Builders of armoured and other heavy vehicles need power to swing doors and hatches that a crew cannot move safely by hand. They want a self-contained electro-hydraulic linear actuator: it carries its own oil and takes only electricity and commands from the vehicle.

It hangs between two pivots, so it takes no side load, and it may be fitted in any attitude. It must hold its load when power fails or the vehicle's enable loop opens, and a crew member must be able to free it by hand. It works outdoors in rain, mud and hosing. It reports the pushing load over CAN.

The vehicle side is fixed: a 15 mm pin in a clevis with 16 mm between its cheeks, an M14 × 2 male thread on the rod, and MIL-DTL-38999 series III connectors, one of shell 15 and two of shell 9.

The maker is a precision engineering firm with machining, grinding, gear cutting, sheet metal and electronics assembly. It has regular suppliers of castings, forgings, extrusions, mouldings, heat treatment, coatings and hydraulic parts.

| Need | Target or limit |
|---|---|
| Volume | 300 a year |
| Stroke | 150 mm |
| Rated force | 12 kN push, 8 kN pull |
| Working load | 1,150 kg pushed, 800 kg pulled |
| Full stroke at rated force | 6 s or less |
| Speed under any load, powered or released | 50 mm/s at most |
| Rear pin to rod tip, retracted | 370 mm at most |
| Envelope, retracted | 470 × 260 × 100 mm |
| Mass | 9 kg at most |
| Supply | 24 V DC (18 to 32 V), 600 W |
| Hand force to release | 50 N at most |
| "Nearly out" signal | within the last 20 mm |
| Duty | five full cycles in a row, then ten minutes' rest |
| Surroundings | −20 to +50 °C |

The designer's answer:

**1. Bore, rod and pressure**

I allow 400 N for seal drag, so the piston has to make 12.4 kN out and 8.4 kN in. A 32 mm bore with an 18 mm rod has 804 and 550 mm² to work on. That needs 154 and 153 bar, so both directions load the pump alike.
- A 25 mm bore with the same rod would need 253 bar to push and 355 to pull.
- A 40 mm bore would need only 99 bar, but 56% more oil for each millimetre, and a wider body.

I size around 150 bar, limit the pump to 170 by motor current, and set the reliefs at 210. Fully out, pin to rod tip is 483.5 mm; taken as bare rod all the way, π² × 206,000 × 5,150 / 483.5² gives 45 kN, against 16.9 kN when a relief opens.

**2. Motor beside the rod**

Pump, coupling and motor shaft take up about 187 mm. In line with the cylinder they would stretch the 333.5 mm from pin to rod tip to about 520, and the limit is 370. So the motor lies parallel to the rod, 73 mm away, where its 75 mm square clears the cylinder's keel by 4.5 mm. The electronics close the motor's rear and reach sideways.

**3. The rod's force stays in the cylinder**

A pull runs from the eye through the rear lug, a 10 mm cross pin and the barrel to the gland; a push runs from the lug straight into the oil. The main block only hangs on the cylinder by four M6 screws and two dowels. The pin is loaded most with the rod on its outer stop, shut-in oil at 210 bar and 8 kN pulling: 16.9 + 8 = 24.9 kN, or 159 MPa over two shear planes. A soft pin could yield, so it is a hardened one, to ISO 8734. A spherical bearing in the eye keeps bracket errors from bending the rod.

**4. A pump that reverses**

A one-way pump would need a directional valve and solenoids on the block. A reversing gear pump needs neither: the motor's direction chooses the rod's.
- Two gears of module 0.8, 17 teeth and 6 mm width displace 2π × 0.8² × 17 × 6 = 410 mm³ a turn.
- At 4,000 rpm and 85% filling this gives 29 mm/s out.
- At 154 bar the torque is 410 × 15.4 / 2π = 1.0 N m, or 1.26 at 80% efficiency. The motor is rated at 1.3.
- Each journal carries at most 15 × 15.2 × 6 / 2 = 684 N at 150 bar, or 11 MPa on an 8 × 8 mm bush.

The motor drives the pump through crossed tangs and slots, which take up misalignment. Fixed clearances keep it simple; the price is more leakage in hot oil.

**5. Holding, lowering and letting go**

- *Hold:* a ball check shuts each side of the cylinder. A 12 mm pilot piston between them opens the returning side against a 4 mm seat, a ratio of 9 to 1.
- *Speed:* a regulator on each side of the cylinder meters the oil leaving: 1.8 l/min from 804 mm² is 37 mm/s in, and 1.0 from 550 is 30 mm/s out.
- *Overload:* a relief on each side of the cylinder opens at 210 bar, where 66 N holds a ball on a 2 mm seat. Both are fed from between cylinder and regulator. Behind the regulators they would limit only slow overload and heat, and if the controller failed to slow down, the rod side could reach 170 × 804 / 550 = 249 bar, or 394 with 8 kN pulling the rod out. The peak pressure and the rod's speed are to be tested, in a blow and in this fault.
- *Release:* a quarter turn of a lever lifts one ball off each side with two cams. A detent keeps it shut or open.

**6. Oil in any attitude**

An open tank would draw air when tilted. The reservoir is a 60 mm bore round the pump, closed by a sprung ring piston on a 20 mm tube. The ring has 2,513 mm² and 32 mm of travel, or 80 cm³. The rod takes 38, 22 are reserve and 20 are room for warming. About 220 cm³ of oil swelling 0.07% a degree fills that room after 130 K. A small relief spills at 2 bar, before the shaft seal is harmed.

**7. Drive electronics and signals**

The control board's angle sensor faces a magnet on the shaft's end. The power board hangs from the lid, which takes its heat through a pad. The gate drivers are fed through the enable loop, so opening it kills the bridge and the checks hold the rod. A transducer reads the piston side. A magnet on the piston trips the end switch through the aluminium barrel.

**8. Making 300 a year**

- *Cylinder body:* 6061-T6 hollow extrusion, which gives the barrel its constant section; about 78 m covers a year, saw cuts included. The rails are milled down to feet; the bore is honed and hard anodised.
- *Main block, side block, box, lid, adapter, housing and shields:* milled 6061-T6. Solid stock has no casting pores to leak between crossing oil ways.
- *Gland, piston, caps, lug:* 7075-T6, for threads and contact pressure.
- *Rod:* hardened shafting, ground and chromed.
- *Valve parts, coupling, motor shaft:* 42CrMo4. Check seats, pilot piston, relief bodies, spool cams and coupling are hardened, the shaft only at its tang and seal.
- *Pump:* three ground cast-iron plates; 16MnCr5 gears cut on their shafts, hardened and ground with the ring to 0.02 mm of end play.
- *Bracket:* 5052 sheet, laser cut and bent once.
- *Bought:* frameless motor set, 6001 bearings, seals, balls, regulators, port plugs, transducer, switch and connectors.

**9. Leads**

Supply and phase leads use two contacts a pole. The phase leads pass a rubber bush from motor to box. The transducer's cable is clipped to the motor and enters by a gland. Leads to the lid have slack to lift it by 40 mm.

**10. Assembly and service**

1. Plug the block's drillings; fit regulators, pilot piston, checks, shuttle, bench-set reliefs and release cartridge.
2. Dowel and screw the pump to the reservoir's floor; add coupling, ring piston, spring, adapter and seal tube.
3. Bolt on the finished motor, then box, boards and lid.
4. Build the cylinder with its lug, rod and gland, and bolt it over the port rings.
5. Add side block, transducer, bracket, switch and lever.
6. With the rod in and the release open, evacuate, fill at 1.5 bar until the ring piston stops, and let out 20 cm³.

Checks, shuttle and reliefs come out from outside, under their caps and plugs; the upper relief needs the transducer and its snubber off first, and the regulators need the cylinder off.

**11. Check against the brief**

- Volume: met; no process needs more than 300 a year.
- Stroke: met, 150 mm between metal stops. The outer one's bronze face takes up to 315 MPa, above the yield of soft phosphor bronze: a harder temper must be specified or the face widened, and then tested.
- Force and working load: to be tested. They need 154 bar of the 170 allowed, but motor torque has only 3% in hand, and the regulators' back pressure is not in that sum. It must be worked out: more than 5 bar at the pump takes a stronger motor.
- Stroke time: 5.2 s at 24 V by calculation; to be tested. Speed falls in oil above 50 °C, to an estimated 26 mm/s at 60.
- Speed limit: met, 37 of 50 mm/s, while the reliefs stay shut; in a blow or a controller fault that opens one, to be tested. The regulators pass less than the unloaded pump can give, so the controller slows to about 3,000 rpm in and 3,550 out under light loads, and to about 3,500 at the rated pull.
- Pin to rod tip: met, 333.5 of 370 mm.
- Envelope: met, 417 × 228 × 88 mm within 470 × 260 × 100, with the release shut or open. The lever hangs down when shut and points outward when open; one that turned from outward to upright would make the height 125 mm.
- Mass: estimated at 7 to 8 kg dry; to be weighed.
- Supply: at rated force the shaft takes 1.26 N m × 419 rad/s = 528 W, so 600 W leaves only 12% for losses; the motor's and the bridge's are to be added up, and the draw is to be tested, as is speed at 18 V. There 4,000 × 18 / 24 = 3,000 rpm give 6.9 s at best, a miss: does the buyer need 6 s at 18 V? That takes a faster winding and more current.
- Holding, enable loop: the working loads put at most 143 bar on the checks, and the reliefs open at 210; shutting and creep to be tested.
- Release force: warmed shut-in oil can press both balls onto their 3.5 mm seats at 210 bar, with 202 N each. The cams lift them at an arm of 3.7 mm, which takes 1.5 N m before friction, or 33 N at the middle of the lever's paddle, 46 mm out, where a lever 10 mm shorter would need 42; to be tested.
- End signal: expected 14 mm before the end; to be tested, since it depends on where the switch's element lies.
- Load report: missed. It is right only while a steady load is held and its oil doesn't warm, with a 250 bar transducer; it can read high while a load is pushed out, a held load shrinks or shut-in oil warms, by the rod side's back pressure, and low while a load is let down, since the regulator lies between cylinder and transducer. A second transducer must read the rod side, with both tapped between cylinder and regulators; its place, the drillings to both and its cable are still to be worked out.
- Duty: 47 s × 600 W = 28 kJ warms 7 kg by about 5 K; windings to be tested.
- Surroundings: room for warming is met, 130 K against 70; cold starts and hosing at the breather are to be tested. Rain and mud: not shown. The lug is bare 7075-T6 and the outside plugs are only blackened; they need a finish that resists corrosion, and the wiper and eye bearing a mud test.
- Vehicle interfaces: met, with a 15 mm eye 16 mm wide, an M14 × 2 rod thread, and one shell 15 and two shell 9 connectors.
- Any attitude: met, by the closed, sprung reservoir.

**12. Open points**

Not yet in the model that follows:
- Holding up its release: the second transducer, with the tappings for both; the outside finishes; the bronze's temper or a wider stop face.
- Waiting for the buyer: the motor's winding.

design.py (build123d, millimetres) builds the pieces and their assembly, and ends with product, the parts list, where each made piece names the folder of its shop programs. Its other words: bodies: what moves as one, the first standing still; joins: how the copies of a body hold; joints: a tree, each at 0 in the pose drawn; holds_by: the pair that keeps a setting, or hand, or load; stops: copies that meet at the end of a range; couples: gears, screws, belts and cables; followers: pushed along until they touch; springs: their two ends; cables: drawn only; order: each copy with the way it comes from, and how far; show: about six seconds of the product at work; stands: false if it is held, hung or bolted down; mounted: what a wall, door or bench holds; bends: pressed aside as the other moves; carries: the load of its use; yearly: how many are made in a year; spec: the ratings, loads, sizes and flows of such a product; drives: what moves each axis; tools: tool points with their payload; tolerances: datums, sizes and fits that matter, by piece. Part 1 of 3:

FILE: design.py
"""Self-contained electro-hydraulic linear actuator: 32 bore, 18 rod, 150 stroke, 24 V; at 150 bar it pushes 12 kN and pulls 8.

x runs along the rod from the barrel's front face to the eye, y from the rod to the motor. Heights are
measured from the plane that holds the rod's and the motor's axes. Pieces that lie along x are built about z.
"""

import math
from collections import namedtuple

from build123d import *


# ---------------------------------------------------------------- how holes and turned pieces are stated
# tool: drill, flat, bore, ream or tap; sink and lead: lead-ins of 45 and 30 degrees; seat: the cones of an O-ring boss
Cut = namedtuple("Cut", "tool d depth pitch length", defaults=[0, 0])
Holes = namedtuple("Holes", "spots way cuts")  # mouths, the way into the metal, and the cuts from the mouth
# outside, inside: steps (diameter, z of its end, chamfer or its (height, length)); grooves, recesses: (diameter, from, to); threads: (d, pitch, from, to)
Turned = namedtuple("Turned", "outside inside grooves recesses threads front rear", defaults=[()] * 6)
PX, NX, PY, NY, PZ, NZ = (1, 0, 0), (-1, 0, 0), (0, 1, 0), (0, -1, 0), (0, 0, 1), (0, 0, -1)
DRILL_POINT, LEAD_ANGLE, SEAT_ANGLE = 118, 30, 12
COARSE = {3: 0.5, 4: 0.7, 5: 0.8, 6: 1, 8: 1.25, 12: 1.75, 14: 2}
CLEAR = {3: 3.4, 4: 4.5, 5: 5.5, 6: 6.6}


def tapped(d, depth, pitch=None, drilled=None):
    pitch = pitch or COARSE[d]
    return [Cut("drill", round(d - pitch + 0.001, 1), drilled or depth + 2 * pitch), Cut("tap", d, depth, pitch)]


def reamed(d, depth):
    return [Cut("drill", round(d - 0.2, 1), depth + 1), Cut("ream", d, depth), Cut("sink", round(d) + 0.6, 0)]


def bored(d, depth, lead=0.5):
    return [Cut("bore", d, depth), Cut("sink", round(d) + 2 * lead, 0)]


def drilled(d, depth):
    return [Cut("drill", d, depth)]


def square(half_x, half_y, z, centre=0):
    return [(centre + i * half_x, j * half_y, z) for i in (-1, 1) for j in (-1, 1)]


# ---------------------------------------------------------------- general
AXIS_Z = 44  # height of the rod's and the motor's axes
MOTOR_Y = 73
WORKING_BAR, LIMIT_BAR, RELIEF_BAR = 150, 170, 210  # the controller limits the pump by the motor's current, well under the reliefs
RING_DEPTH, RING_WIDTH = 1.15, 2  # groove for a 1.5 cord: 23% squeeze, 77% fill
PASSAGE = 4  # oil ways
GALLERY = 7  # long oil ways
PORT_RING = 8.5  # recess for a 5.5 x 1.5 O-ring round a port
BOSS_RING = 18.5  # recess for a 15.5 x 1.5 O-ring round an M14 x 1.5 port
Plug = namedtuple("Plug", "size thread pitch shank neck head key ring recess seat seat_l tap_drill tapped")  # SAE J514 hollow hexagon plugs in SAE J1926-1 ports
SMALL_PLUG = Plug("-2, 5/16-24", 7.94, 1.058, 7.5, 6.35, 11.1, 3.18, (6.07, 1.63), 11.5, 9.1, 1.9, 7, 10)
LARGE_PLUG = Plug("-6, 9/16-18", 14.29, 1.411, 9.9, 12.24, 17.5, 6.35, (11.89, 1.98), 18, 15.7, 2.5, 12.9, 12.7)
PLUG_HEAD = 2.8  # the heads lie flush
EXPANDER_D, EXPANDER_L = 5, 4
# A flow regulator on each side of the cylinder meters the oil that leaves, and lets it in freely. So no load runs ahead of the pump, and the release lowers
# any load at 37 mm/s in or 30 mm/s out. Under a load that runs with it, the controller speeds up until the pump has 25 bar, which keeps the check open
REGULATOR_D, REGULATOR_L, REGULATOR_IN = 5, 16, 24  # the piston-side one lies this deep in the block, beyond the gallery that feeds its relief
REGULATOR_FLOWS = {"Piston-side regulator": 1.8, "Rod-side regulator": 1}  # l/min


def ring_groove(bore, start):
    return (bore - 2 * RING_DEPTH, start, start + RING_WIDTH)


def plugged(depth=15, plug=SMALL_PLUG):
    return [Cut("flat", plug.recess, PLUG_HEAD), Cut("seat", plug.seat, PLUG_HEAD, length=plug.seat_l), Cut("drill", plug.tap_drill, depth),
            Cut("tap", plug.thread, PLUG_HEAD + plug.tapped, plug.pitch)]


def regulator_seat(depth, mouth=0):
    return [*reamed(REGULATOR_D - 0.02, depth)[:2], Cut("sink", REGULATOR_D + 0.6, mouth)]


def port(depth):
    return [Cut("flat", PORT_RING, RING_DEPTH), Cut("drill", PASSAGE, depth)]


def stopped(depth):
    return [Cut("drill", EXPANDER_D, EXPANDER_L), Cut("drill", PASSAGE, depth)]


def boss_port(depth):
    return [Cut("flat", BOSS_RING, RING_DEPTH), *tapped(14, depth, 1.5, depth + 2.5)]


# ---------------------------------------------------------------- cylinder
BORE, STROKE = 32, 150
HARD_COAT = 0.04  # running bores are cut larger by this hard anodise, half of which grows outward
ROD_D = 18
ROD_CHROME, ROD_PLAY = 0.02, 0.03  # the rod is ground smaller by its chrome on both sides, and ends as 18 f7
BARREL_L, BARREL_AF, BARREL_FLAT = 254, 56, 26
KEEL_Y, KEEL_H, KEEL_R = 31, 46, 4  # the keel's face meets the block
FOOT_X, FOOT_Z = (68, 195), 32  # the four M6 screws
FOOT_TOP, FOOT_TIP, FOOT_BASE, FOOT_R = 38, 14, 34, 5.5
FOOT_FRONT, FOOT_SEAT, FOOT_SLOT, FOOT_SLOT_R = 16, 25, 11, 3.2
GLAND_THREAD, GLAND_OUT, GLAND_IN = 36, 6, 26
GLAND_TAPPED, GLAND_SEAT = 16, 33.5  # the seat takes in the rod-side inlet, so the piston's seal goes in clear of it
HONED_FROM, HONED_TO, BORE_FLOOR = 30.2, 228, 215  # the rear lug's spigot closes the bore
LOAD_Z = 16.5  # piston-side drillings lie this far above the axes, rod-side ones below
PISTON_PORT, ROD_PORT, RELIEF_PORT = (203, 13), (69.5, -LOAD_Z), (120, -LOAD_Z)  # x and height where block and keel meet
ROD_GALLERY, ROD_INLET = (23, -15), (28, -12.5)
DOWEL_X = (105, 180)
KEEL_POCKET, KEEL_POCKET_DEPTH = (130, 174, -18, 18), 9  # lightening
LUG_SEAT, LUG_PIN_X, LUG_PIN_D = 34, 242, 10
CYLINDER_HOLES = {
    "gland seat": Holes([(0, 0, 0)], PX, [Cut("flat", GLAND_THREAD - 1.5, GLAND_TAPPED), Cut("bore", GLAND_SEAT, HONED_FROM), Cut("sink", GLAND_THREAD + 1, 0),
                                          Cut("lead", GLAND_SEAT + 0.9, GLAND_TAPPED), Cut("lead", GLAND_SEAT - 0.1, HONED_FROM), Cut("tap", GLAND_THREAD, 13.5, 1.5)]),
    "rod-side gallery": Holes([(0, *ROD_GALLERY)], PX, plugged(RELIEF_PORT[0] + 3)),
    "lug seat": Holes([(BARREL_L, 0, 0)], NX, [*bored(LUG_SEAT, BARREL_L - HONED_TO), Cut("lead", BORE + 1.8, BARREL_L - HONED_TO)]),
    "lug pin": Holes([(LUG_PIN_X, -BARREL_AF / 2, 0)], PY, reamed(LUG_PIN_D - 0.02, BARREL_AF / 2 + KEEL_Y + 1)),
    "foot screws": Holes([(x, -BARREL_AF / 2, s * FOOT_Z) for x in FOOT_X for s in (1, -1)], PY,
                         [Cut("flat", FOOT_SLOT, BARREL_AF / 2 + FOOT_SEAT), Cut("drill", CLEAR[6], BARREL_AF / 2 + KEEL_Y + 0.5)]),
    "piston-side port": Holes([(PISTON_PORT[0], KEEL_Y, PISTON_PORT[1])], NY, drilled(PASSAGE, 26)),
    "rod-side ports": Holes([(x, KEEL_Y, z) for x, z in (ROD_PORT, RELIEF_PORT)], NY, drilled(PASSAGE, KEEL_Y - ROD_GALLERY[0])),
    "rod-side inlet": Holes([(ROD_INLET[0], KEEL_Y, ROD_INLET[1])], NY, stopped(26)),
    "dowels": Holes([(x, KEEL_Y, 0) for x in DOWEL_X], NY, reamed(4.03, 6)),
}

WIPER_D, WIPER_L, SEAL_D, SEAL_H, SEAL_X = 26, 4, 26, 5, 2
BUSH_X, BUSH_FLANGE = 8, 2  # the bush closes the seal's groove
GLAND_RING = ring_groove(GLAND_SEAT, 26.5)
BACKUP_T = 1  # a back-up ring on the O-ring's dry side shuts the gap that lets the gland centre on its thread
GLAND = Turned(outside=[(46, GLAND_OUT, 0.8), (GLAND_THREAD, 18, 1), (GLAND_SEAT - 0.1, GLAND_OUT + GLAND_IN, 0.8)],
               inside=[(WIPER_D, WIPER_L, 0.4), (ROD_D + 0.4, GLAND_OUT + SEAL_X, 0.2), (SEAL_D, GLAND_OUT + GLAND_IN, 0.5)],
               grooves=[(33.8, GLAND_OUT, GLAND_OUT + 2.65), (GLAND_RING[0], GLAND_RING[1] - BACKUP_T, GLAND_RING[2])], threads=[(GLAND_THREAD, 1.5, 8.65, 18)])
GLAND_HOLES = {"pin spanner": Holes([(0, s * 18, 0) for s in (1, -1)], PZ, drilled(4, 3.5))}
BUSH = Turned(outside=[(SEAL_D + 0.07, GLAND_IN - BUSH_X, 0.5), (30, GLAND_IN - BUSH_X + BUSH_FLANGE, 0.3)],
              inside=[(ROD_D + 0.04, GLAND_IN - BUSH_X + BUSH_FLANGE, 0.4)])

ROD_TIP, ROD_THREAD, ROD_THREAD_L, ROD_AF, ROD_FLATS_L = -56, 14, 36.5, 16, 9.5
PISTON_X, PISTON_L, PISTON_BORE = GLAND_IN + BUSH_FLANGE + STROKE, 21, 12  # retracted
ROD_SHOULDER, ROD_L = PISTON_X - ROD_TIP, BORE_FLOOR - ROD_TIP
ROD = Turned(outside=[(ROD_THREAD, ROD_THREAD_L, 1.3), (ROD_D - ROD_PLAY - 2 * ROD_CHROME, ROD_SHOULDER, 0.5), (PISTON_BORE - 0.03, ROD_L, 1.1)],
             grooves=[(11.4, ROD_THREAD_L - 3, ROD_THREAD_L), ring_groove(PISTON_BORE, ROD_SHOULDER + 5), (9.7, ROD_SHOULDER + 17, ROD_SHOULDER + 20)],
             threads=[(ROD_THREAD, COARSE[14], 0, ROD_THREAD_L - 3), (PISTON_BORE, COARSE[12], ROD_SHOULDER + 20, ROD_L)])
GUIDE_GROOVES, SEAL_GROOVE = [(29, 5.5, 9.5), (29, 15.5, 19.5)], (24.5, 10.9, 14.1)
MAGNET_RING, MAGNET_BACK = (31, 22, 4), 0.5  # for the end switch; it stands back from the nose, which meets the bush
PISTON = Turned(outside=[(MAGNET_RING[1] - 0.06, MAGNET_BACK + MAGNET_RING[2], 0.3), (BORE - 0.4, PISTON_L, 0.3)], grooves=[*GUIDE_GROOVES, SEAL_GROOVE],
                inside=[(PISTON_BORE + 0.02, PISTON_L, 0.5)])

EYE_X, LUG_END, LUG_W, LUG_T, LUG_R = 277.5, 22, 50, 12, 16
EYE_BORE, EYE_OD, EYE_RING_W, EYE_BALL_W, EYE_BALL_D, EYE_TILT = 15, 30, 10, 16, 25, 16  # ISO 12240-1, series G
EYE_LIP = EYE_OD - 3  # the bearing is pressed in against it
LUG_SPIGOT = Turned(outside=[(BORE - 0.05, HONED_TO - BORE_FLOOR + 0.5, 0.8), (LUG_SEAT - 0.03, BARREL_L - BORE_FLOOR, 0.4)], grooves=[ring_groove(BORE, 5)])
LUG_HOLES = {
    "bearing seat": Holes([(0, 0, LUG_T / 2)], NZ, [*bored(EYE_OD - 0.04, (LUG_T + EYE_RING_W) / 2, 0.4), Cut("flat", EYE_LIP, LUG_T)]),
    "cross pin": Holes([(LUG_PIN_X - EYE_X, -LUG_SEAT / 2, 0)], PY, reamed(LUG_PIN_D + 0.02, LUG_SEAT + 1)[:2]),
}

# ---------------------------------------------------------------- main block
BLOCK_X0, BLOCK_X1, BLOCK_Y1, BLOCK_H = 58, 217, 117, 88
STEP_Y, STEP_H = 62, 3
POCKET_R = 6.5
BLOCK_POCKETS = [(63, 130, 85, 112, 18), (63, 110, 85, 112, 38), (109, 130, 36, 54, 20)]  # x, y and depth of the lightening underneath
CHECK_X, CHECK_Y, CAP_AF, CAP_RECESS, CAP_HEAD = 90.5, 66, 21, 30, 6  # the recess takes a 21 mm socket
SHUTTLE_X, RISER_X, SMALL_Y = 111.5, ROD_PORT[0], 69
RELEASE_Y, RELEASE_Z = 93, 22
TANK_D, TANK_FLOOR = 60, 135  # the reservoir
SPILL_X = 150  # its own relief spills at 2 bar, before the shaft's seal is harmed
PISTON_GALLERY = (39, 16)
PUMP_PORT_Z, RELIEF_X, RELIEF_FLOOR, RELIEF_BORE, RELIEF_NOSE = 7, RELIEF_PORT[0], 74, 12, 10
LOAD_Y, RELIEF_DRAIN = 60, (91, -15)  # the upper relief drains into the release valve's way
CHECK_BORE, CHECK_STEP, SEAT_BORE, CHECK_FLOOR, CAP_THREAD, PILOT_D = 16, 14, 15, 9, 20, 12
RELEASE_BORES = [(19, 18), (18, 37), (17, 44.5)]  # stepped, so that no ring rubs over a cross hole
SHUTTLE_BALL, SHUTTLE_SEAT, SHUTTLE_SEAT_Z, SHUTTLE_PIN = 5, 3.5, 3.2, 6
SHUTTLE_FEED = 2.5  # no wider than the shuttle's pin, which passes over it
MOTOR_SQ, MOTOR_SCREW = 75, 30
BRACKET_SCREWS, BRACKET_SCREW_Z = (47, 81), 9
SIDE_SCREW_X, SIDE_SCREW_Z = 82, (0, 21)
FILL_Z = 14  # the rod side's way to the fill port ends under its plug
MODULE, TEETH, GEAR_W, BACKLASH = 0.8, 17, 6, 0.06  # 0.41 cm3 a turn
GEAR_PITCH, GEAR_TIP = MODULE * TEETH, MODULE * (TEETH + 2)
PUMP_MOUNTS = [(-2.5, s * 14) for s in (1, -1)]  # from the motor's axis, clear of the reliefs' bores
PUMP_DOWELS, PUMP_DOWEL_L, DOWEL_IN = [(-8, 13.5), (10, -7)], 30, 5  # through the three plates into the block: they put the drive gear on the motor's axis
TOP = BLOCK_H / 2
POINT = math.tan(math.radians(90 - DRILL_POINT / 2))  # height of a drill's point for each mm of radius
CAP_TAPPED, CAP_DRILLED = 15.6, 17.9
CHECK_CAVITY = [Cut("flat", CAP_RECESS, CAP_HEAD), Cut("flat", CAP_THREAD - 1.5, CAP_DRILLED), Cut("tap", CAP_THREAD, CAP_TAPPED, 1.5),
                Cut("bore", CHECK_BORE, TOP - CHECK_STEP), Cut("bore", SEAT_BORE, TOP - CHECK_FLOOR), Cut("lead", CAP_THREAD + 0.4, CAP_HEAD),
                Cut("lead", CHECK_BORE + 1.4, CAP_DRILLED), Cut("lead", CHECK_BORE - 0.2, TOP - CHECK_STEP), Cut("lead", PILOT_D + 0.6, TOP - CHECK_FLOOR)]
RELEASE_CAVITY = [*(Cut("bore", *step) for step in RELEASE_BORES), Cut("sink", RELEASE_BORES[0][0] + 1.4, 0), *(Cut("sink", d - 0.2, depth) for d, depth in RELEASE_BORES[:2]),
                  *tapped(14, 55.5, 1, 57.5), Cut("drill", GALLERY, TANK_FLOOR - BLOCK_X0 + 1)]
RELIEF_CAVITY = [*plugged(18, LARGE_PLUG), *reamed(RELIEF_BORE, 35.5)[:2], Cut("bore", RELIEF_NOSE, BLOCK_Y1 - RELIEF_FLOOR), Cut("drill", 5, BLOCK_Y1 - PISTON_GALLERY[0])]
SHUTTLE_CAVITY = [*plugged(), Cut("drill", SHUTTLE_BALL + 1, TOP - SHUTTLE_SEAT_Z - POINT * (SHUTTLE_BALL + 1 - SHUTTLE_SEAT) / 2), Cut("drill", SHUTTLE_SEAT, TOP)]
BLOCK_HOLES = {
    "upper check": Holes([(CHECK_X, CHECK_Y, TOP)], NZ, CHECK_CAVITY),
    "lower check": Holes([(CHECK_X, CHECK_Y, -TOP)], PZ, CHECK_CAVITY),
    "pilot bore": Holes([(CHECK_X, CHECK_Y, -TOP)], PZ, reamed(PILOT_D, TOP + CHECK_FLOOR + 1)[:2]),
    "upper shuttle": Holes([(SHUTTLE_X, SMALL_Y, TOP)], NZ, SHUTTLE_CAVITY),
    "lower shuttle": Holes([(SHUTTLE_X, SMALL_Y, -TOP)], PZ, SHUTTLE_CAVITY),
    "rod-side riser": Holes([(RISER_X, SMALL_Y, TOP)], NZ, plugged() + drilled(6, TOP + LOAD_Z + 1.5)),
    "release cavity": Holes([(BLOCK_X0, RELEASE_Y, RELEASE_Z)], PX, RELEASE_CAVITY),
    "piston-side gallery, front": Holes([(BLOCK_X0, *PISTON_GALLERY)], PX, plugged(81)),
    "piston-side gallery, rear": Holes([(BLOCK_X1, *PISTON_GALLERY)], NX, plugged(81)),
    "load line": Holes([(BLOCK_X0, LOAD_Y, -LOAD_Z)], PX, plugged() + drilled(5.5, CHECK_X + 1 - BLOCK_X0)),
    "bracket screws": Holes([(BLOCK_X0, y, BRACKET_SCREW_Z) for y in BRACKET_SCREWS], PX, tapped(5, 8.3, drilled=9.6)),
    "reservoir": Holes([(BLOCK_X1, MOTOR_Y, 0)], NX, bored(TANK_D + HARD_COAT, BLOCK_X1 - TANK_FLOOR, 1)),
    "reservoir relief": Holes([(SPILL_X, MOTOR_Y, -TOP)], PZ, plugged()),
    "motor screws": Holes([(BLOCK_X1, y, z) for y, z, _ in square(MOTOR_SCREW, MOTOR_SCREW, 0, MOTOR_Y)], NX, tapped(5, 11.5)),
    "pump galleries": Holes([(TANK_FLOOR, MOTOR_Y - GEAR_PITCH / 2, s * PUMP_PORT_Z) for s in (1, -1)], NX, drilled(4.2, 41)),
    "shuttle feed": Holes([(TANK_FLOOR, SMALL_Y, 0)], NX, drilled(SHUTTLE_FEED, TANK_FLOOR - SHUTTLE_X)),
    "pump screws": Holes([(TANK_FLOOR, MOTOR_Y + y, z) for y, z in PUMP_MOUNTS], NX, tapped(4, 8.2)),
    "pump dowels": Holes([(TANK_FLOOR, MOTOR_Y + y, z) for y, z in PUMP_DOWELS], NX, reamed(3.01, DOWEL_IN + 0.5)),
    "relief drain": Holes([(TANK_FLOOR, *RELIEF_DRAIN)], NX, drilled(8, 14)),
    "sensor ports": Holes([(RISER_X, BLOCK_Y1, FILL_Z), (CHECK_X, BLOCK_Y1, LOAD_Z)], NY, port(46)),
    "side block screws": Holes([(SIDE_SCREW_X, BLOCK_Y1, z) for z in SIDE_SCREW_Z], NY, tapped(5, 9.3)),
    "relief cavities": Holes([(RELIEF_X, BLOCK_Y1, s * LOAD_Z) for s in (1, -1)], NY, RELIEF_CAVITY),
    "foot screws": Holes([(x, KEEL_Y, s * FOOT_Z) for x in FOOT_X for s in (1, -1)], PY, tapped(6, 12)),
    "piston-side port": Holes([(PISTON_PORT[0], KEEL_Y, PISTON_PORT[1])], PY, port(PISTON_GALLERY[0] - KEEL_Y)),
    "rod-side port": Holes([(ROD_PORT[0], KEEL_Y, ROD_PORT[1])], PY, port(SMALL_Y - KEEL_Y) + regulator_seat(REGULATOR_L, RING_DEPTH)),
    "piston-side link": Holes([(CHECK_X, KEEL_Y, LOAD_Z)], PY, port(29) + regulator_seat(REGULATOR_IN, RING_DEPTH)),  # the keel closes its mouth
    "relief port": Holes([(RELIEF_PORT[0], KEEL_Y, RELIEF_PORT[1])], PY, port(PISTON_GALLERY[0] - KEEL_Y)),
    "dowels": Holes([(x, KEEL_Y, 0) for x in DOWEL_X], PY, reamed(3.98, 5)),
}

# Load checks: a ball on a seat under each cap; the pilot piston between them lifts the returning one, 9 to 1
CHECK_BALL, CHECK_HOLE, SEAT_Z, SEAT_L, SEAT_SLOT, SEAT_SLOT_DEPTH = 6, 4, 6, 9, 3, 2.6
CAP_Z = SEAT_Z + SEAT_L + 0.1
CAP_NECK, CAP_POCKET = TOP - CAP_HEAD - CAP_Z, 15
CHECK_SEAT = Turned(outside=[(8, CHECK_FLOOR - SEAT_Z, 0.3), (SEAT_BORE - 0.05, 8, 0.3), (13, SEAT_L, 0.2)], grooves=[ring_groove(SEAT_BORE, 4.4)],
                    front=reamed(CHECK_HOLE, SEAT_L + 1)[:2])
CAP_LAND = 14.8  # 1.9 mm of bore lie behind the ring
CHECK_CAP = Turned(outside=[(13, 4.7, 0.3), (CHECK_BORE - 0.05, CAP_LAND, 0.3), (CAP_THREAD, CAP_NECK, 0.9), (24, CAP_NECK + CAP_HEAD, 0.5)],
                   grooves=[ring_groove(CHECK_BORE, 5.9), (CAP_THREAD - 2.2, CAP_NECK - 2.15, CAP_NECK)], threads=[(CAP_THREAD, 1.5, CAP_LAND, CAP_NECK - 2.15)],
                   front=[Cut("drill", 7, 5.3), Cut("flat", 5, CAP_POCKET)])
CAP_HOLES = {"windows": Holes([(-6.5, 0, 2.2)], PX, drilled(3, 13.5))}
PILOT_L, PILOT_STEM, PILOT_PLAY = 7, 9.7, 0.015
PILOT_TRAVEL = SEAT_Z - PILOT_L / 2
# The pilot piston seals by its ground fit in the honed bore alone, so a check's spring can push it home when the pump stops
PILOT = Turned(outside=[(2.5, PILOT_STEM, 0.2), (PILOT_D - PILOT_PLAY, PILOT_STEM + PILOT_L, 0.3), (2.5, 2 * PILOT_STEM + PILOT_L, 0.2)])


def perch(ball, hole):
    """How far a ball's centre stands above the edge of the hole that it lies on."""
    return math.sqrt(ball ** 2 - hole ** 2) / 2


Spring = namedtuple("Spring", "wire outer coils free fitted")
CHECK_BALL_Z = SEAT_Z + SEAT_L + perch(CHECK_BALL, CHECK_HOLE)
CHECK_LIFT = PILOT_L / 2 + PILOT_STEM + PILOT_TRAVEL - (CHECK_BALL_Z - CHECK_BALL / 2)
PILOT_REST = CHECK_BALL_Z - CHECK_BALL / 2 - PILOT_L / 2 - PILOT_STEM  # it lies this far below the middle, on the lower ball, whose spring bears 25 times its weight
PILOT_RANGE = (PILOT_REST - PILOT_TRAVEL, PILOT_REST + PILOT_TRAVEL)
CHECK_SPRING_Z = CHECK_BALL_Z + perch(CHECK_BALL, 3.8)
CHECK_SPRING = Spring(0.4, 4.6, 9, 15, CAP_Z + CAP_POCKET - CHECK_SPRING_Z)  # opens at 1.4 bar, twice the reservoir's pressure
SHUTTLE_BALL_Z = SHUTTLE_SEAT_Z + perch(SHUTTLE_BALL, SHUTTLE_SEAT)
SHUTTLE_LIFT = SHUTTLE_PIN + SHUTTLE_BALL - 2 * SHUTTLE_BALL_Z  # of one ball while the other is seated
SHUTTLE_CUP = 4  # the stop's cup centres the lifted ball; its head is shut in under the plug
SHUTTLE_STOP = Turned(outside=[(5.7, 20.4, 0.3), (6.8, 25, 0.2)], front=[Cut("sink", SHUTTLE_CUP, 0)])
SHUTTLE_STOP_Z = TOP - PLUG_HEAD - SMALL_PLUG.shank - SHUTTLE_STOP.outside[-1][1]
SHUTTLE_TRAVEL = SHUTTLE_STOP_Z + SHUTTLE_CUP / 2 - SHUTTLE_BALL / math.sqrt(2) - SHUTTLE_BALL_Z  # 1.1 more than the lift, so that a ball seats at any tolerance

# Reliefs: cartridges set on the bench, 66 N on a 2 mm seat for 210 bar. Fed from between cylinder and regulator, they limit a blow on the held rod and the
# swelling of shut-in oil. The pump opens them only if the controller fails to slow it, and they shut again at 170 bar, above the rated load's 140; a pull is held up to 11.5 kN
RELIEF_SEAT_Z, RELIEF_HOLE, RELIEF_BALL, RELIEF_SCREW = 6, 2, 4, 8
RELIEF_L = BLOCK_Y1 - PLUG_HEAD - LARGE_PLUG.shank - RELIEF_FLOOR
RELIEF_BODY = Turned(outside=[(RELIEF_NOSE - 0.05, 18.5, 0.4), (RELIEF_BORE - 0.05, RELIEF_L, 0.3)], grooves=[ring_groove(RELIEF_NOSE, 2), (9.6, 5.5, 18.5)],
                     front=reamed(RELIEF_HOLE, RELIEF_SEAT_Z + 1)[:2], rear=[Cut("flat", 6.8, RELIEF_L - RELIEF_SEAT_Z), Cut("tap", RELIEF_SCREW, 11, COARSE[8])])
RELIEF_HOLES = {"outlets": Holes([(-4.8, 0, 7.8)], PX, drilled(2.5, 10))}
GUIDE_T, GUIDE_CUP = 2.3, 3
RELIEF_GUIDE = Turned(outside=[(6.5, GUIDE_T, 0.2), (4, GUIDE_T + 3, 0.3)], front=[Cut("sink", GUIDE_CUP, 0)])
RELIEF_BALL_Z = RELIEF_SEAT_Z + perch(RELIEF_BALL, RELIEF_HOLE)
RELIEF_GUIDE_Z = RELIEF_BALL_Z + RELIEF_BALL / math.sqrt(2) - GUIDE_CUP / 2
RELIEF_SUNK = 0.8  # at any setting the screw stays below the end of the body, on which the plug bears
RELIEF_SCREW_Z = RELIEF_L - RELIEF_SUNK - RELIEF_SCREW
RELIEF_SPRING = Spring(1.1, 6.4, 5, 13.5, RELIEF_SCREW_Z - RELIEF_GUIDE_Z - GUIDE_T)

# Manual release: a quarter turn of the spool's two cams lifts a ball off each side of the cylinder. The body is screwed home and backed off,
# less than a turn, until its stop pin is uppermost; the front bracket's ear then lies along a flat of its hexagon and keeps it so
RELEASE_X, RELEASE_AF, RELEASE_TURN = 36, 22, 90
RELEASE_HEX = BLOCK_X0 - RELEASE_X
RELEASE_BALLS = (RISER_X - RELEASE_X, CHECK_X - RELEASE_X)
RELEASE_BALL, RELEASE_HOLE, RELEASE_SEAT, RELEASE_WAIST = 4, 3.5, 4.5, 13
SPOOL_D, STEM_D, SPOOL_STEP, CAM_W, CAM_FLAT = 8, 6, 10, 2, 2.2
RELEASE_RINGS, RELEASE_LANDS = (25.5, 43, 61.5), (*RELEASE_BALLS, 66)
RELEASE_BODY = Turned(outside=[(25, RELEASE_HEX, 0.8), *((d - 0.05, end, 0.3) for (d, _), end in zip(RELEASE_BORES, RELEASE_LANDS)), (14, 75.5, 0.6)],
                      grooves=[*(ring_groove(d, z) for (d, _), z in zip(RELEASE_BORES, RELEASE_RINGS)), *((RELEASE_WAIST, z - 4, z + 4) for z in RELEASE_BALLS), (12.5, 66, 68.15)],
                      threads=[(14, 1, 68.15, 75.5)], front=reamed(STEM_D, SPOOL_STEP + 1),
                      rear=[Cut("flat", SPOOL_D - 0.2, 75.5 - SPOOL_STEP), Cut("drill", STEM_D + 0.6, 75.5 - SPOOL_STEP), Cut("ream", SPOOL_D, 75 - SPOOL_STEP), Cut("sink", SPOOL_D + 1, 0)])
STOP_R, STOP_D, STOP_L, STOP_IN, STOP_SLOT, STOP_DEPTH = 8.5, 4, 10, 7, 4.4, 3
STOP_INSET = math.degrees((STOP_SLOT - STOP_D) / 2 / STOP_R)
STOP_SWEEP = (90 - RELEASE_TURN + STOP_INSET, RELEASE_TURN - 2 * STOP_INSET)  # the lever's slot meets the pin at shut and at open
DETENT_D, DETENT_L, DETENT_OUT, DETENT_BALL, DIMPLE = 4, 11, 0.4, 3, 2.4  # a ball plunger clicks into the lever at shut and at open
RELEASE_HOLES = {
    "ball seats": Holes([(0, RELEASE_WAIST / 2, z) for z in RELEASE_BALLS], NY, [Cut("flat", RELEASE_BALL + 1, RELEASE_WAIST / 2 - RELEASE_SEAT), *reamed(RELEASE_HOLE, 4)[:2]]),
    "stop pin": Holes([(0, STOP_R, 0)], PZ, reamed(STOP_D - 0.02, STOP_IN)[:2]),
    "detent": Holes([(0, -STOP_R, 0)], PZ, reamed(DETENT_D - 0.02, DETENT_L - DETENT_OUT)[:2]),
}
RELEASE_BALL_R = RELEASE_SEAT + perch(RELEASE_BALL, RELEASE_HOLE)
RELEASE_LIFT = (SPOOL_D - 0.04 + RELEASE_BALL) / 2 - RELEASE_BALL_R
# A spring band round each waist keeps its ball seated in any attitude, with 2.5 N; the ball's crown in its hole keeps it in place
BAND_T, BAND_W, BAND_R, BAND_ARC, BAND_FREE, BAND_HOLE, BAND_OFF = 0.3, 5, 6.75, 250, 10, 2, 0.45
LEVER_T, LEVER_GAP, LEVER_HUB, LEVER_R = 6, 0.6, 24, 3.2  # the wave washer, 1.6 high when free, is drawn pressed flat in the gap
LEVER_X = RELEASE_X - LEVER_GAP - LEVER_T
LEVER_ARM = [(-4, 0), (8, 0), (8, -27), (20, -33), (20, -59), (-4, -59)]  # hangs beside the bracket when shut, and points outward when open
STEM_FLAT, STEM_FLAT_L = 2.3, 3.9  # the lever fits one way only; its screw draws the spool up against the wave washer
STEM_WASHER, LEVER_SUNK = (9, 3.2, 0.8), 2.5  # ISO 7093
SPOOL_X = LEVER_X + LEVER_SUNK
SPOOL_CAMS = [z + RELEASE_X - SPOOL_X for z in RELEASE_BALLS]
SPOOL_SHOULDER = RELEASE_X + SPOOL_STEP - SPOOL_X
SPOOL = Turned(outside=[(STEM_D - 0.03, SPOOL_SHOULDER, 0.3), (SPOOL_D - 0.4, SPOOL_SHOULDER + 2, 0), (SPOOL_D - 0.04, SPOOL_CAMS[1] + CAM_W / 2, 0.1)],
               grooves=[(STEM_D - 1.55, SPOOL_SHOULDER - 5, SPOOL_SHOULDER - 3.7), (5.5, SPOOL_CAMS[0] - 6, SPOOL_CAMS[0] - CAM_W / 2), (5.5, SPOOL_CAMS[0] + CAM_W / 2, SPOOL_CAMS[1] - CAM_W / 2)],
               front=tapped(3, 6.5))
LEVER_HOLES = {
    "stem": Holes([(0, 0, LEVER_T)], NZ, drilled(4.5, LEVER_T + 0.5)),
    "dimples": Holes([(0, -STOP_R, LEVER_T), (-STOP_R, 0, LEVER_T)], NZ, [Cut("sink", DIMPLE, 0)]),
    "screw's seat": Holes([(0, 0, 0)], PZ, [Cut("flat", STEM_WASHER[0] + 0.5, LEVER_SUNK)]),
}
DETENT_X = LEVER_X + LEVER_T - DIMPLE / 2 + DETENT_BALL / math.sqrt(2)  # the ball's centre, in a dimple
DETENT_LIFT = LEVER_X + LEVER_T + DETENT_BALL / 2 - DETENT_X

# ---------------------------------------------------------------- gear pump, on the reservoir's floor
PUMP_D, PUMP_CENTRE, BASE_T, COVER_T, JOURNAL = 44, -5.5, 12, 10, 8
PUMP_L = BASE_T + GEAR_W + COVER_T
GEAR_AXES = (0, -GEAR_PITCH)
PUMP_SCREWS = [(-15.5, s * 13) for s in (1, -1)]
PUMP_BUSH, BUSH_LIP = (JOURNAL, 10, 8), 1  # ISO 3547; pressed in from outside against a lip, so that the gears' faces keep their sealing land
BUSH_LEVELS = (BASE_T - BUSH_LIP - PUMP_BUSH[2], BASE_T + GEAR_W + BUSH_LIP)  # their joints face each other, away from the load
PUMP_RING = (4.5, 1)  # round each port
DRAIN_W, DRAIN_H = 3, 3  # joins the journals' ends and the shuttle to the reservoir
END_PLAY = 0.02  # gears and ring are ground as a set: 8% of the flow leaks over the faces at 150 bar
TIP_GAP = 0.03  # between the teeth's tips and their pocket
MESH_GROOVE, MESH_LAND, MESH_DEPTH = 2.5, 2.2, 1  # two grooves let out the oil that the meshing teeth trap
MESH_PATHS = [[(-GEAR_PITCH / 2, s * y) for y in (PUMP_PORT_Z, (MESH_LAND + MESH_GROOVE) / 2)] for s in (1, -1)]
JOURNAL_START = 3.5
TANG_T, TANG_L, TANG_PLAY, SLOT_LEAD = 4, 7, 0.12, 0.7  # two crossed tangs in the coupling's slots, as in an Oldham coupling, take up what is out of line


def plate_holes(t, screws):
    on_top = lambda spots: [(x, y, t) for x, y in spots]
    return {"mounting screws": Holes(on_top(PUMP_MOUNTS), NZ, drilled(CLEAR[4], t + 0.5)), "stack screws": Holes(on_top(PUMP_SCREWS), NZ, screws)}


def dowel_holes(z, way, t, d=3.01):
    return Holes([(x, y, z) for x, y in PUMP_DOWELS], way, reamed(d, t + 1))


def bush_seats(z, way, t):
    return Holes([(x, 0, z) for x in GEAR_AXES], way, bored(PUMP_BUSH[1], t - BUSH_LIP) + drilled(JOURNAL + 0.2, t + 0.5))


BASE_HOLES = {**plate_holes(BASE_T, tapped(4, BASE_T + 1.5)), "bush seats": bush_seats(0, PZ, BASE_T), "dowels": dowel_holes(0, PZ, BASE_T, 2.995),
              "ports": Holes([(-GEAR_PITCH / 2, s * PUMP_PORT_Z, 0) for s in (1, -1)], PZ,
                             [Cut("flat", PUMP_RING[0] + 2 * PUMP_RING[1], 0.75 * PUMP_RING[1]), Cut("drill", PASSAGE, BASE_T + 0.5)])}
RING_HOLES = {**plate_holes(GEAR_W, drilled(CLEAR[4], GEAR_W + 0.5)), "dowels": dowel_holes(GEAR_W, NZ, GEAR_W),
              "ports": Holes([(-GEAR_PITCH / 2, s * 5.5, GEAR_W) for s in (1, -1)], NZ, drilled(6, GEAR_W + 0.5)),
              "gear pockets": Holes([(x, 0, GEAR_W) for x in GEAR_AXES], NZ, [Cut("bore", GEAR_TIP + 2 * TIP_GAP, GEAR_W + 0.5)])}
COVER_HOLES = {**plate_holes(COVER_T, drilled(CLEAR[4], COVER_T + 0.5)), "bush seats": bush_seats(COVER_T, NZ, COVER_T), "dowels": dowel_holes(COVER_T, NZ, COVER_T)}
GEAR_FACES = (BASE_T - JOURNAL_START + END_PLAY / 2, BASE_T - JOURNAL_START + GEAR_W - END_PLAY / 2)


def gear_shaft(end):
    return Turned(outside=[(JOURNAL - 0.03, GEAR_FACES[0], 0.4), (GEAR_TIP, GEAR_FACES[1], 0), (JOURNAL - 0.03, end - JOURNAL_START, 0.4)])


DRIVE_GEAR, IDLER_GEAR = gear_shaft(PUMP_L + 0.5 + TANG_L), gear_shaft(PUMP_L - 0.5)
COUPLING_X, COUPLING_L, COUPLING_SLOT = TANK_FLOOR + PUMP_L + 0.7, 18, TANG_L + 0.2
COUPLING = Turned(outside=[(13, COUPLING_L, 0.5)])

# ---------------------------------------------------------------- reservoir and adapter
ADAPTER_T, PLATE_R = 12, 2
MOTOR_X = BLOCK_X1 + ADAPTER_T
ADAPTER_SPIGOT, MOTOR_PILOT, PILOT_H = 4, 40, 2
SPRING_POCKET, SPRING_BOSS, BOSS_Z, SPRING_SEAT = 55, 44, 4, 9  # the spring stands in a groove round the motor's pilot
TUBE_X, TUBE_D, TUBE_HEAD, TUBE_FLANGE = 165, 20, 28, 2
LIP_SEAL, LIP_SEAT, CIRCLIP_GROOVE, CIRCLIP_EDGE = (10, 22, 7), 9.8, (23, 1.1), 1.6  # backed by a DIN 472 circlip
WEEP_W, WEEP_H, WEEP_R = 3, 1, 18.5  # what passes the seal runs by the tube's slot and the adapter's holes to the breather, and not into the motor
TUBE_L = MOTOR_X - PILOT_H - TUBE_X
SHIELD_TUBE = Turned(outside=[(TUBE_D - 0.04, TUBE_L - 12, 1), (TUBE_HEAD - 0.03, TUBE_L - TUBE_FLANGE, 0.5), (34, TUBE_L, 0.3)],
                     inside=[(15, TUBE_L - LIP_SEAT, 0.3), (LIP_SEAL[1], TUBE_L, 0.5)],
                     recesses=[(CIRCLIP_GROOVE[0], TUBE_L - CIRCLIP_EDGE - CIRCLIP_GROOVE[1], TUBE_L - CIRCLIP_EDGE)])
# The ring piston, with the rod retracted. Of its 32 mm the rod takes 15; 9 are a reserve, and 8 (20 cm3) are room for 130 K of warming
FLOAT_X, FLOAT_L, FLOAT_WEB, FLOAT_GROOVE = 191, 16, 7, (2.2, 4.85)
FLOAT_RANGE = (TANK_FLOOR + PUMP_L + 4 - FLOAT_X, TUBE_X + SHIELD_TUBE.outside[0][1] - FLOAT_X - FLOAT_L)
FLOAT = Turned(outside=[(TANK_D - 0.1, FLOAT_WEB, 0.5), (47, FLOAT_WEB + 2, 0.5), (26, FLOAT_L, 0.5)], inside=[(TUBE_D + 0.06, FLOAT_L, 0.4)],
               grooves=[(TANK_D - 3.5, *FLOAT_GROOVE)], recesses=[(TUBE_D + 3.45, *FLOAT_GROOVE)])  # 12% squeeze, for little drag
TANK_SPRING = Spring(3.2, 54, 2.5, 80, BLOCK_X1 + SPRING_SEAT - FLOAT_X - FLOAT_WEB)  # 170 N and 0.7 bar with the rod in, 120 N with it out
VENT_Z = 5


def corner_holes(z, way, cuts):
    return Holes(square(MOTOR_SCREW, MOTOR_SCREW, z), way, cuts)


ADAPTER_HOLES = {
    "spring pocket": Holes([(0, 0, -ADAPTER_SPIGOT)], PZ, [Cut("flat", SPRING_POCKET, ADAPTER_SPIGOT + BOSS_Z)]),
    "weep holes": Holes([(0, s * WEEP_R, BOSS_Z) for s in (1, -1)], PZ, drilled(2.5, ADAPTER_T - PILOT_H - BOSS_Z)),
    "tube seat": Holes([(0, 0, -ADAPTER_SPIGOT)], PZ, [Cut("bore", TUBE_HEAD, ADAPTER_SPIGOT + ADAPTER_T - PILOT_H)]),
    "motor pilot": Holes([(0, 0, ADAPTER_T)], NZ, bored(MOTOR_PILOT, PILOT_H + TUBE_FLANGE)),
    "corner screws": corner_holes(ADAPTER_T, NZ, drilled(CLEAR[5], ADAPTER_T + 0.5)),
    "breather": Holes([(0, -MOTOR_SQ / 2, VENT_Z)], PY, tapped(5, 7, drilled=11)),
}

# ---------------------------------------------------------------- motor
FRONT_T, HOUSING_L, REAR_T = 8, 74, 5.5
HOUSING_X = MOTOR_X + FRONT_T
REAR_X = HOUSING_X + HOUSING_L
CORNER_AT, CORNER_R = 23, 6.5  # the housing's corners are cut back for the screws
STATOR_D, STATOR_L, STATOR_Z, END_TURNS, STATOR_BORE, AIR_GAP, ROTOR_BORE = 60, 30, 21, 4.5, 43, 0.6, 33
HOUSING_BORE, SHIELD_SPIGOT, TIE_SCREWS = STATOR_D - 3, 2, (16, 31.5)
BEARING, WAVE_H = (12, 28, 8), 1.4  # 6001
REAR_HUB, REAR_HUB_L, BOX_PILOT, BOX_PILOT_H, LEAD_HOLE = 35, 9, 20, 3, (20.5, 11)
LEAD_BUSH = (11, 8.6, 11.5)  # lines the phase leads' way
FRONT_BEARING_X, REAR_BEARING_X = MOTOR_X - PILOT_H + WAVE_H, REAR_X - REAR_HUB_L  # the rear one locates the shaft; the front one floats
CLIP_X, CLIP_Z, CLIP_REACH, CLIP_R = HOUSING_X + 6, 19, 10, 4.1
CLIP_Y = MOTOR_Y + MOTOR_SQ / 2 + CLIP_R
SLEEVE_X, SLEEVE_R, SLEEVE_D = 255, 14.5, 6  # guards the sensor cable in its last bend and in the clip
SUNK = {3: 6.8, 4: 9.1}


def tie_holes(z, way, cuts):
    return Holes(square(*TIE_SCREWS, z), way, cuts)


def sunk(d, t):
    return [Cut("drill", CLEAR[d], t + 0.5), Cut("sink", SUNK[d], 0)]


FRONT_HOLES = {
    "bearing seat": Holes([(0, 0, -PILOT_H)], PZ, [*bored(BEARING[1] + 0.02, WAVE_H + BEARING[2] + 0.3), Cut("flat", 24, FRONT_T + SHIELD_SPIGOT + PILOT_H + 0.5)]),
    "corner screws": corner_holes(0, PZ, drilled(CLEAR[5], FRONT_T + 0.5)),
    "tie screws": tie_holes(0, PZ, sunk(4, FRONT_T)),
}
HOUSING_HOLES = {
    "stator seat": Holes([(0, 0, HOUSING_L)], NZ, [*bored(STATOR_D + 0.05, HOUSING_L - STATOR_Z), Cut("bore", HOUSING_BORE, HOUSING_L + 0.5)]),
    "front tie screws": tie_holes(0, PZ, tapped(4, 9.5)),
    "rear tie screws": tie_holes(HOUSING_L, NZ, tapped(4, 12)),
    "cable clip": Holes([(MOTOR_SQ / 2, CLIP_Z - CLIP_REACH, CLIP_X - HOUSING_X)], NX, tapped(4, 6.8, drilled=7.9)),
}
REAR_HOLES = {
    "bearing seat": Holes([(0, 0, -REAR_HUB_L)], PZ, [*bored(BEARING[1] + 0.03, BEARING[2]), Cut("flat", 22, BEARING[2] + 1), Cut("drill", 13.5, REAR_HUB_L + REAR_T + BOX_PILOT_H + 0.5)]),
    "corner screws": corner_holes(REAR_T, NZ, drilled(CLEAR[5], REAR_T + 0.5)),
    "tie screws": tie_holes(REAR_T, NZ, sunk(4, REAR_T)),
    "phase leads": Holes([(*LEAD_HOLE, REAR_T)], NZ, [Cut("drill", LEAD_BUSH[0] + 0.2, REAR_T + SHIELD_SPIGOT + 0.5), Cut("sink", LEAD_BUSH[0] + 1, 0)]),
}
SHAFT_X, SHAFT_END, HUB_BORE, HUB_FLANGE = COUPLING_X + COUPLING_L + 0.3 - TANG_L, 321.5, 16, 2
ROTOR_X, ROTOR_L = HOUSING_X + STATOR_Z - 2, STATOR_L + 4
HUB_X = ROTOR_X - HUB_FLANGE
KEY_W, KEY_L, KEY_FLOOR, KEY_TOP, KEY_X = 5, 20, 5, 10.3, ROTOR_X + ROTOR_L / 2  # DIN 6885
SENSOR_MAGNET, HOLDER_IN, HOLDER_L, MAGNET_IN = (6, 2.5), 3, 8, 1.5  # magnetised across; its holder keeps the steel shaft from shorting its field
MAGNET_HOLDER = Turned(outside=[(SENSOR_MAGNET[0] + 0.05, HOLDER_IN, 0.3), (9, HOLDER_L, 0.3)], rear=[Cut("flat", SENSOR_MAGNET[0] + 0.1, MAGNET_IN)])
SEAL_LEAD = (1, 3.7)  # 15 degrees from the tang's 8 mm, which passes the lip untouched, DIN 3760
SHAFT = Turned(outside=[(d, x - SHAFT_X, c) for d, x, c in [
    (LIP_SEAL[0] - 2 * SEAL_LEAD[0], SHAFT_X + TANG_L + 1, 0.5), (LIP_SEAL[0], MOTOR_X - 1, SEAL_LEAD),
    (BEARING[0] + 0.01, FRONT_BEARING_X + BEARING[2], 0.4), (15.5, HUB_X - 4, 0.3), (19, HUB_X, 0.3),
    (HUB_BORE + 0.04, ROTOR_X + ROTOR_L, 0.2), (15.5, REAR_BEARING_X, 0.3), (BEARING[0] + 0.01, REAR_X, 0.4), (10, SHAFT_END, 0.3)]],
    rear=[Cut("flat", SENSOR_MAGNET[0] + 0.1, HOLDER_IN + 0.3)])
ROTOR_HUB = Turned(outside=[(ROTOR_BORE + 3, HUB_FLANGE, 0.3), (ROTOR_BORE - 0.04, HUB_FLANGE + ROTOR_L, 0.5)], inside=[(HUB_BORE, HUB_FLANGE + ROTOR_L, 0.4)])

# ---------------------------------------------------------------- electronics box, built about the motor's axis from its front face
BOX_X, BOX_L, BOX_END, BOX_R, BOX_NOTCH = 310, 44.2, 127, 2, 40
BOX_START, BOX_SEAT = -MOTOR_SQ / 2, REAR_X + REAR_T - BOX_X
WALL, BOX_FLOOR, MOTOR_FLOOR, LEDGE, LEDGE_GAP = 3, 4, 10, 20, 22
SHEET_T, GASKET_T, LID_T = 1, 0.8, 6  # gasket and pad are cut from sheet, and squeezed
LID_Z = BOX_L + GASKET_T
LID_SCREWS, LOBE_R, LID_STOP = [(x, s * 33) for x in (-33, 44, 122.5) for s in (1, -1)], 4.5, 5.5
BOSS_H, BOSS_D, PAD_T, PAD_AT, PAD_SIZE = 3.5, 8, 0.8, (25, 0), (56, 30)
Receptacle = namedtuple("Receptacle", "shell flange pitch tail pins pin_d")
LARGE = Receptacle(25.4, 31, 24.6, 22, 4, 2.4)  # MIL-DTL-38999 series III, shell 15
SMALL = Receptacle(15.9, 23.8, 18.3, 12, 6, 0.8)  # MIL-DTL-38999 series III, shell 9
RECEPTACLE_L, FLANGE_T = 21, 2.5
POWER_AT, SIGNAL_AT, EARTH_AT = (97, 8), [(57, 22.5), (57, -2)], (117, 24)
GLAND_AT = (57, -25)
BOARD_T = 1.6
CONTROL_BOARD, CONTROL_SCREWS = (-26, 38, 32), [(x, s * 28) for x in (-18, 18) for s in (1, -1)]  # from, to, half width
POWER_BOARD, POWER_SCREWS = (-24, 116, 26), [(x, s * 22) for x in (-19, 66, 111) for s in (1, -1)]
CONTROL_PLUGS = {"commands": (34.5, 21), "bus": (34.5, 9), "link": (34.5, -5.5), "pressure": (34.5, -20)}
HEAT_PLUG = (25, -10)  # for the windings' thermistor
POWER_PLUGS = {"supply": (104, 8), "phases": (64, 1), "link": (88, -20)}
PHASE_PITCH, PHASE_PEG, RAIL_TAP = 5.7, 7.3, (4, 21)  # the Mega-Fit plug's pitch and pegs; a solder eye for the load test
PHASE_PEGS = [(POWER_PLUGS["phases"][0] + PHASE_PEG, POWER_PLUGS["phases"][1] + s * PHASE_PITCH) for s in (1, -1)]


def flange_spots(kind, centre):
    return [(centre[0] + x, centre[1] + y, 0) for x, y, _ in square(kind.pitch / 2, kind.pitch / 2, 0)]


FLANGE_SCREWS = flange_spots(LARGE, POWER_AT) + [p for c in SIGNAL_AT for p in flange_spots(SMALL, c)]

BOX_HOLES = {
    "motor pilot": Holes([(0, 0, BOX_SEAT)], PZ, bored(BOX_PILOT, MOTOR_FLOOR - BOX_SEAT + 0.5)),
    "phase leads": Holes([(*LEAD_HOLE, BOX_SEAT)], PZ, drilled(LEAD_BUSH[0], MOTOR_FLOOR - BOX_SEAT + 0.5)),
    "motor screws": corner_holes(BOX_SEAT, PZ, tapped(5, 9.8, drilled=11.1)),
    "power receptacle": Holes([(*POWER_AT, 0)], PZ, [Cut("flat", LARGE.tail + 4, RING_DEPTH), Cut("flat", LARGE.tail + 0.5, BOX_FLOOR + 0.5)]),
    "signal receptacles": Holes([(*c, 0) for c in SIGNAL_AT], PZ, [Cut("flat", SMALL.tail + 4, RING_DEPTH), Cut("drill", SMALL.tail + 0.5, BOX_FLOOR + 0.5)]),
    "flange screws": Holes(FLANGE_SCREWS, PZ, tapped(3, BOX_FLOOR + 2.5)),
    "earth screw": Holes([(*EARTH_AT, 0)], PZ, tapped(4, BOX_FLOOR + 3)),
    "cable gland": Holes([(*GLAND_AT, 0)], PZ, tapped(12, BOX_FLOOR + 3, 1.5)),
    "board screws": Holes([(*p, LEDGE) for p in CONTROL_SCREWS], NZ, tapped(3, 7.5)),
    "lid screws": Holes([(*p, BOX_L) for p in LID_SCREWS], NZ, tapped(3, 7)),
}
LID_HOLES = {
    "lid screws": Holes([(*p, LID_T) for p in LID_SCREWS], NZ, sunk(3, LID_T + GASKET_T)),
    "board screws": Holes([(*p, -BOSS_H) for p in POWER_SCREWS], PZ, tapped(3, 5.5)),
}

# ---------------------------------------------------------------- side block, pressure sensor, front bracket
SIDE_X1, SIDE_Y1, SIDE_TOP, SIDE_BOTTOM = 109, 186, 27, -7
FILL_AT, SENSOR_Y, SENSOR_Z = (69, 159), 153, 11
SIDE_SCREW_SEAT = 7
SIDE_HOLES = {
    "fill port": Holes([(*FILL_AT, SIDE_TOP)], NZ, plugged(18, LARGE_PLUG)),
    "sensor port": Holes([(SIDE_X1, SENSOR_Y, SENSOR_Z)], NX, boss_port(13) + drilled(12, 20)),
    "rod-side way": Holes([(RISER_X, BLOCK_Y1, FILL_Z)], PY, drilled(PASSAGE, FILL_AT[1] - BLOCK_Y1)),
    "piston-side way": Holes([(CHECK_X, BLOCK_Y1, LOAD_Z)], PY, drilled(PASSAGE, SENSOR_Y - BLOCK_Y1)),
    "screws": Holes([(SIDE_SCREW_X, SIDE_Y1, z) for z in SIDE_SCREW_Z], NY, [Cut("flat", 9, SIDE_SCREW_SEAT), Cut("drill", CLEAR[5], 36)]),
    "screws, far half": Holes([(SIDE_SCREW_X, BLOCK_Y1, z) for z in SIDE_SCREW_Z], PY, drilled(CLEAR[5], 36)),
}
STUD_L, SNUBBER_L, SNUBBER_D, SNUBBER_AF, SNUBBER_FLAT = 10, 18, 28, 24, 10
SNUBBER = Turned(outside=[(14, STUD_L, 0.9), (SNUBBER_D, STUD_L + SNUBBER_L, 0.5)], grooves=[(11.8, STUD_L - 2.15, STUD_L)], threads=[(14, 1.5, 0, STUD_L - 2.15)],
                 front=drilled(1.5, 12), rear=boss_port(12.3))
SENSOR_X, SENSOR_AF, SENSOR_HEX, SENSOR_D, SENSOR_L = SIDE_X1 + SNUBBER_L, 27, 17, 18, 68
PLUG_END, PLUG_ANGLE, PLUG_D, PLUG_L = (226.5, 167), 55, 19, 40  # the angled plug's barrel
PLUG_BODY, PLUG_H, PLUG_SCREW = (-49, -16, 4, 26), 22, (190.5, SENSOR_Y)
PLUG_SCREW_Z = PLUG_SCREW[0] - SENSOR_X - SENSOR_HEX
BRACKET_T, BRACKET_R, BRACKET_X0, BRACKET_Y, BRACKET_Z, BRACKET_TOP, BRACKET_CORNER = 3, 4, 6, (34, 86), -6, 16, 6
EAR_FOOT, EAR_GAP = 1, 0.15  # the flange's ear lies along a lower flat of the release valve's hexagon
EAR_Z = RELEASE_Z - (RELEASE_AF / 2 + EAR_GAP) / math.cos(math.radians(30))
EAR_EDGE = [(RELEASE_Y, EAR_Z), (RELEASE_Y - (BRACKET_TOP - EAR_Z) / math.tan(math.radians(30)), BRACKET_TOP)]
LEAD_AT, LEAD_HOLE_D, LEAD_WAY, LEAD_D, LEAD_L, LEAD_PLUG = (23, 62), 11, (-0.3, -0.5, 0.8), 6, 29, (10, 12)
SWITCH_SCREWS, SWITCH_SIZE, LEAD_THREAD = [(15, 38.5), (31, 38.5)], (24, 38, 12), 5


# ================================================================ modelling helpers
def spun(points):
    """A solid of revolution about z from (diameter, z) points."""
    return Solid.revolve(Face(Wire.make_polygon([(d / 2, 0, z) for d, z in points])), 360, Axis.Z)


def cutter(cut):
    if cut.tool == "sink":
        return spun([(0, cut.depth), (cut.d, cut.depth), (0, cut.depth + cut.d / 2)] if cut.d < 10 else
                    [(0, cut.depth), (cut.d, cut.depth), (cut.d - 4, cut.depth + 2), (0, cut.depth + 2)])
    if cut.tool == "lead":
        end = cut.depth + 1.5 / math.tan(math.radians(LEAD_ANGLE))
        return spun([(0, cut.depth), (cut.d, cut.depth), (cut.d - 3, end), (0, end)])
    if cut.tool == "seat":
        knee, end = cut.d - 2 * cut.length * math.tan(math.radians(SEAT_ANGLE)), cut.depth + cut.length
        return spun([(0, cut.depth), (cut.d, cut.depth), (knee, end), (knee - 3, end + 1.5), (0, end + 1.5)])
    tip = POINT * cut.d / 2 if cut.tool == "drill" else 0
    return spun([(0, 0), (cut.d, 0), (cut.d, cut.depth), (0, cut.depth + tip)])


def sink_holes(table):
    """Cuts every hole of a table out of the part that is being built."""
    for holes in table.values():
        first, *more = [cutter(cut) for cut in holes.cuts]
        tool = first.fuse(*more).clean() if more else first
        add([Plane(spot, z_dir=holes.way) * tool for spot in holes.spots], mode=Mode.SUBTRACT)


def stepped(steps, inside=False):
    """The (diameter, z) corners of a stepped profile from z = 0, with its outer edges chamfered."""
    way, points, start = -1 if inside else 1, [], 0
    for k, (d, end, edge) in enumerate(steps):
        before, after = (0 <= j < len(steps) and way * steps[j][0] > way * d for j in (k - 1, k + 1))
        height, run = edge if isinstance(edge, tuple) else (edge, edge)
        back = d - way * 2 * height
        points += [(d, start)] if before or not edge else [(back, start), (d, start + run)]
        points += [(d, end)] if after or not edge else [(d, end - run), (back, end)]
        start = end
    return list(dict.fromkeys(points))


def length(piece):
    return piece.outside[-1][1]


def turn(piece):
    """Adds a turned piece to the part that is being built: blank, bore, grooves, then the holes in its ends."""
    end = length(piece)
    add(spun([(0, 0), *stepped(piece.outside), (0, end)]))
    if piece.inside:
        add(spun([(0, 0), *stepped(piece.inside, inside=True), (0, end)]), mode=Mode.SUBTRACT)
    for d, start, stop in piece.grooves:
        add(spun([(d, start), (d + 30, start), (d + 30, stop), (d, stop)]), mode=Mode.SUBTRACT)
    for d, start, stop in piece.recesses:
        add(spun([(0, start), (d, start), (d, stop), (0, stop)]), mode=Mode.SUBTRACT)
    ends = {"front": Holes([(0, 0, 0)], PZ, piece.front), "rear": Holes([(0, 0, end)], NZ, piece.rear)}
    sink_holes({name: holes for name, holes in ends.items() if holes.cuts})


def make_turned(piece):
    with BuildPart() as part:
        turn(piece)
    return part.part


def flats(af, sides, start, end, rotation=0):
    """A sketch-and-extrude that leaves a polygon across a shaft between two heights."""
    with BuildSketch(Plane.XY.offset(start)) as waste:
        Circle(af)
        RegularPolygon(af / 2, sides, major_radius=False, rotation=rotation, mode=Mode.SUBTRACT)
    extrude(waste.sketch, amount=end - start, mode=Mode.SUBTRACT)


def tang(start, end, rotation=0):
    """Two flats that leave a tang along x, or turned from it, between two heights."""
    with BuildSketch(Plane.XY.offset(start)) as waste:
        Circle(JOURNAL)
        Rectangle(3 * JOURNAL, TANG_T - TANG_PLAY, rotation=rotation, mode=Mode.SUBTRACT)
    extrude(waste.sketch, amount=end - start, dir=PZ, mode=Mode.SUBTRACT)


def post(d, start, end, at=(0, 0), mode=Mode.ADD):
    with Locations((*at, (start + end) / 2)):
        Cylinder(d / 2, end - start, mode=mode)


def slab(x0, x1, y0, y1, z0, z1, mode=Mode.ADD):
    with Locations(((x0 + x1) / 2, (y0 + y1) / 2, (z0 + z1) / 2)):
        Box(x1 - x0, y1 - y0, z1 - z0, mode=mode)


def rounded(x0, x1, half, r):
    with BuildSketch() as outline:
        with Locations(((x0 + x1) / 2, 0)):
            RectangleRounded(x1 - x0, 2 * half, r)
    return outline.sketch


def pocket_outline(x0, x1, y0, y1):
    return Pos(0, (y0 + y1) / 2) * rounded(x0, x1, (y1 - y0) / 2, POCKET_R)


# ================================================================ cylinder
def keel_outline():
    """The keel with its four feet, seen from the block."""
    half = KEEL_H / 2
    upper = [(x + s * w / 2, z) for x in FOOT_X for s, w, z in ((-1, FOOT_BASE, half), (-1, FOOT_TIP, FOOT_TOP), (1, FOOT_TIP, FOOT_TOP), (1, FOOT_BASE, half))]
    upper = [(0, half), *upper, (BARREL_L, half)]
    with BuildSketch() as keel:
        Polygon(*[(x, -z) for x, z in upper], *upper[::-1], align=None)
        fillet([v for v in keel.vertices() if abs(abs(v.Y) - half) < 0.01 and 0 < v.X < BARREL_L], FOOT_R)
    return keel.sketch
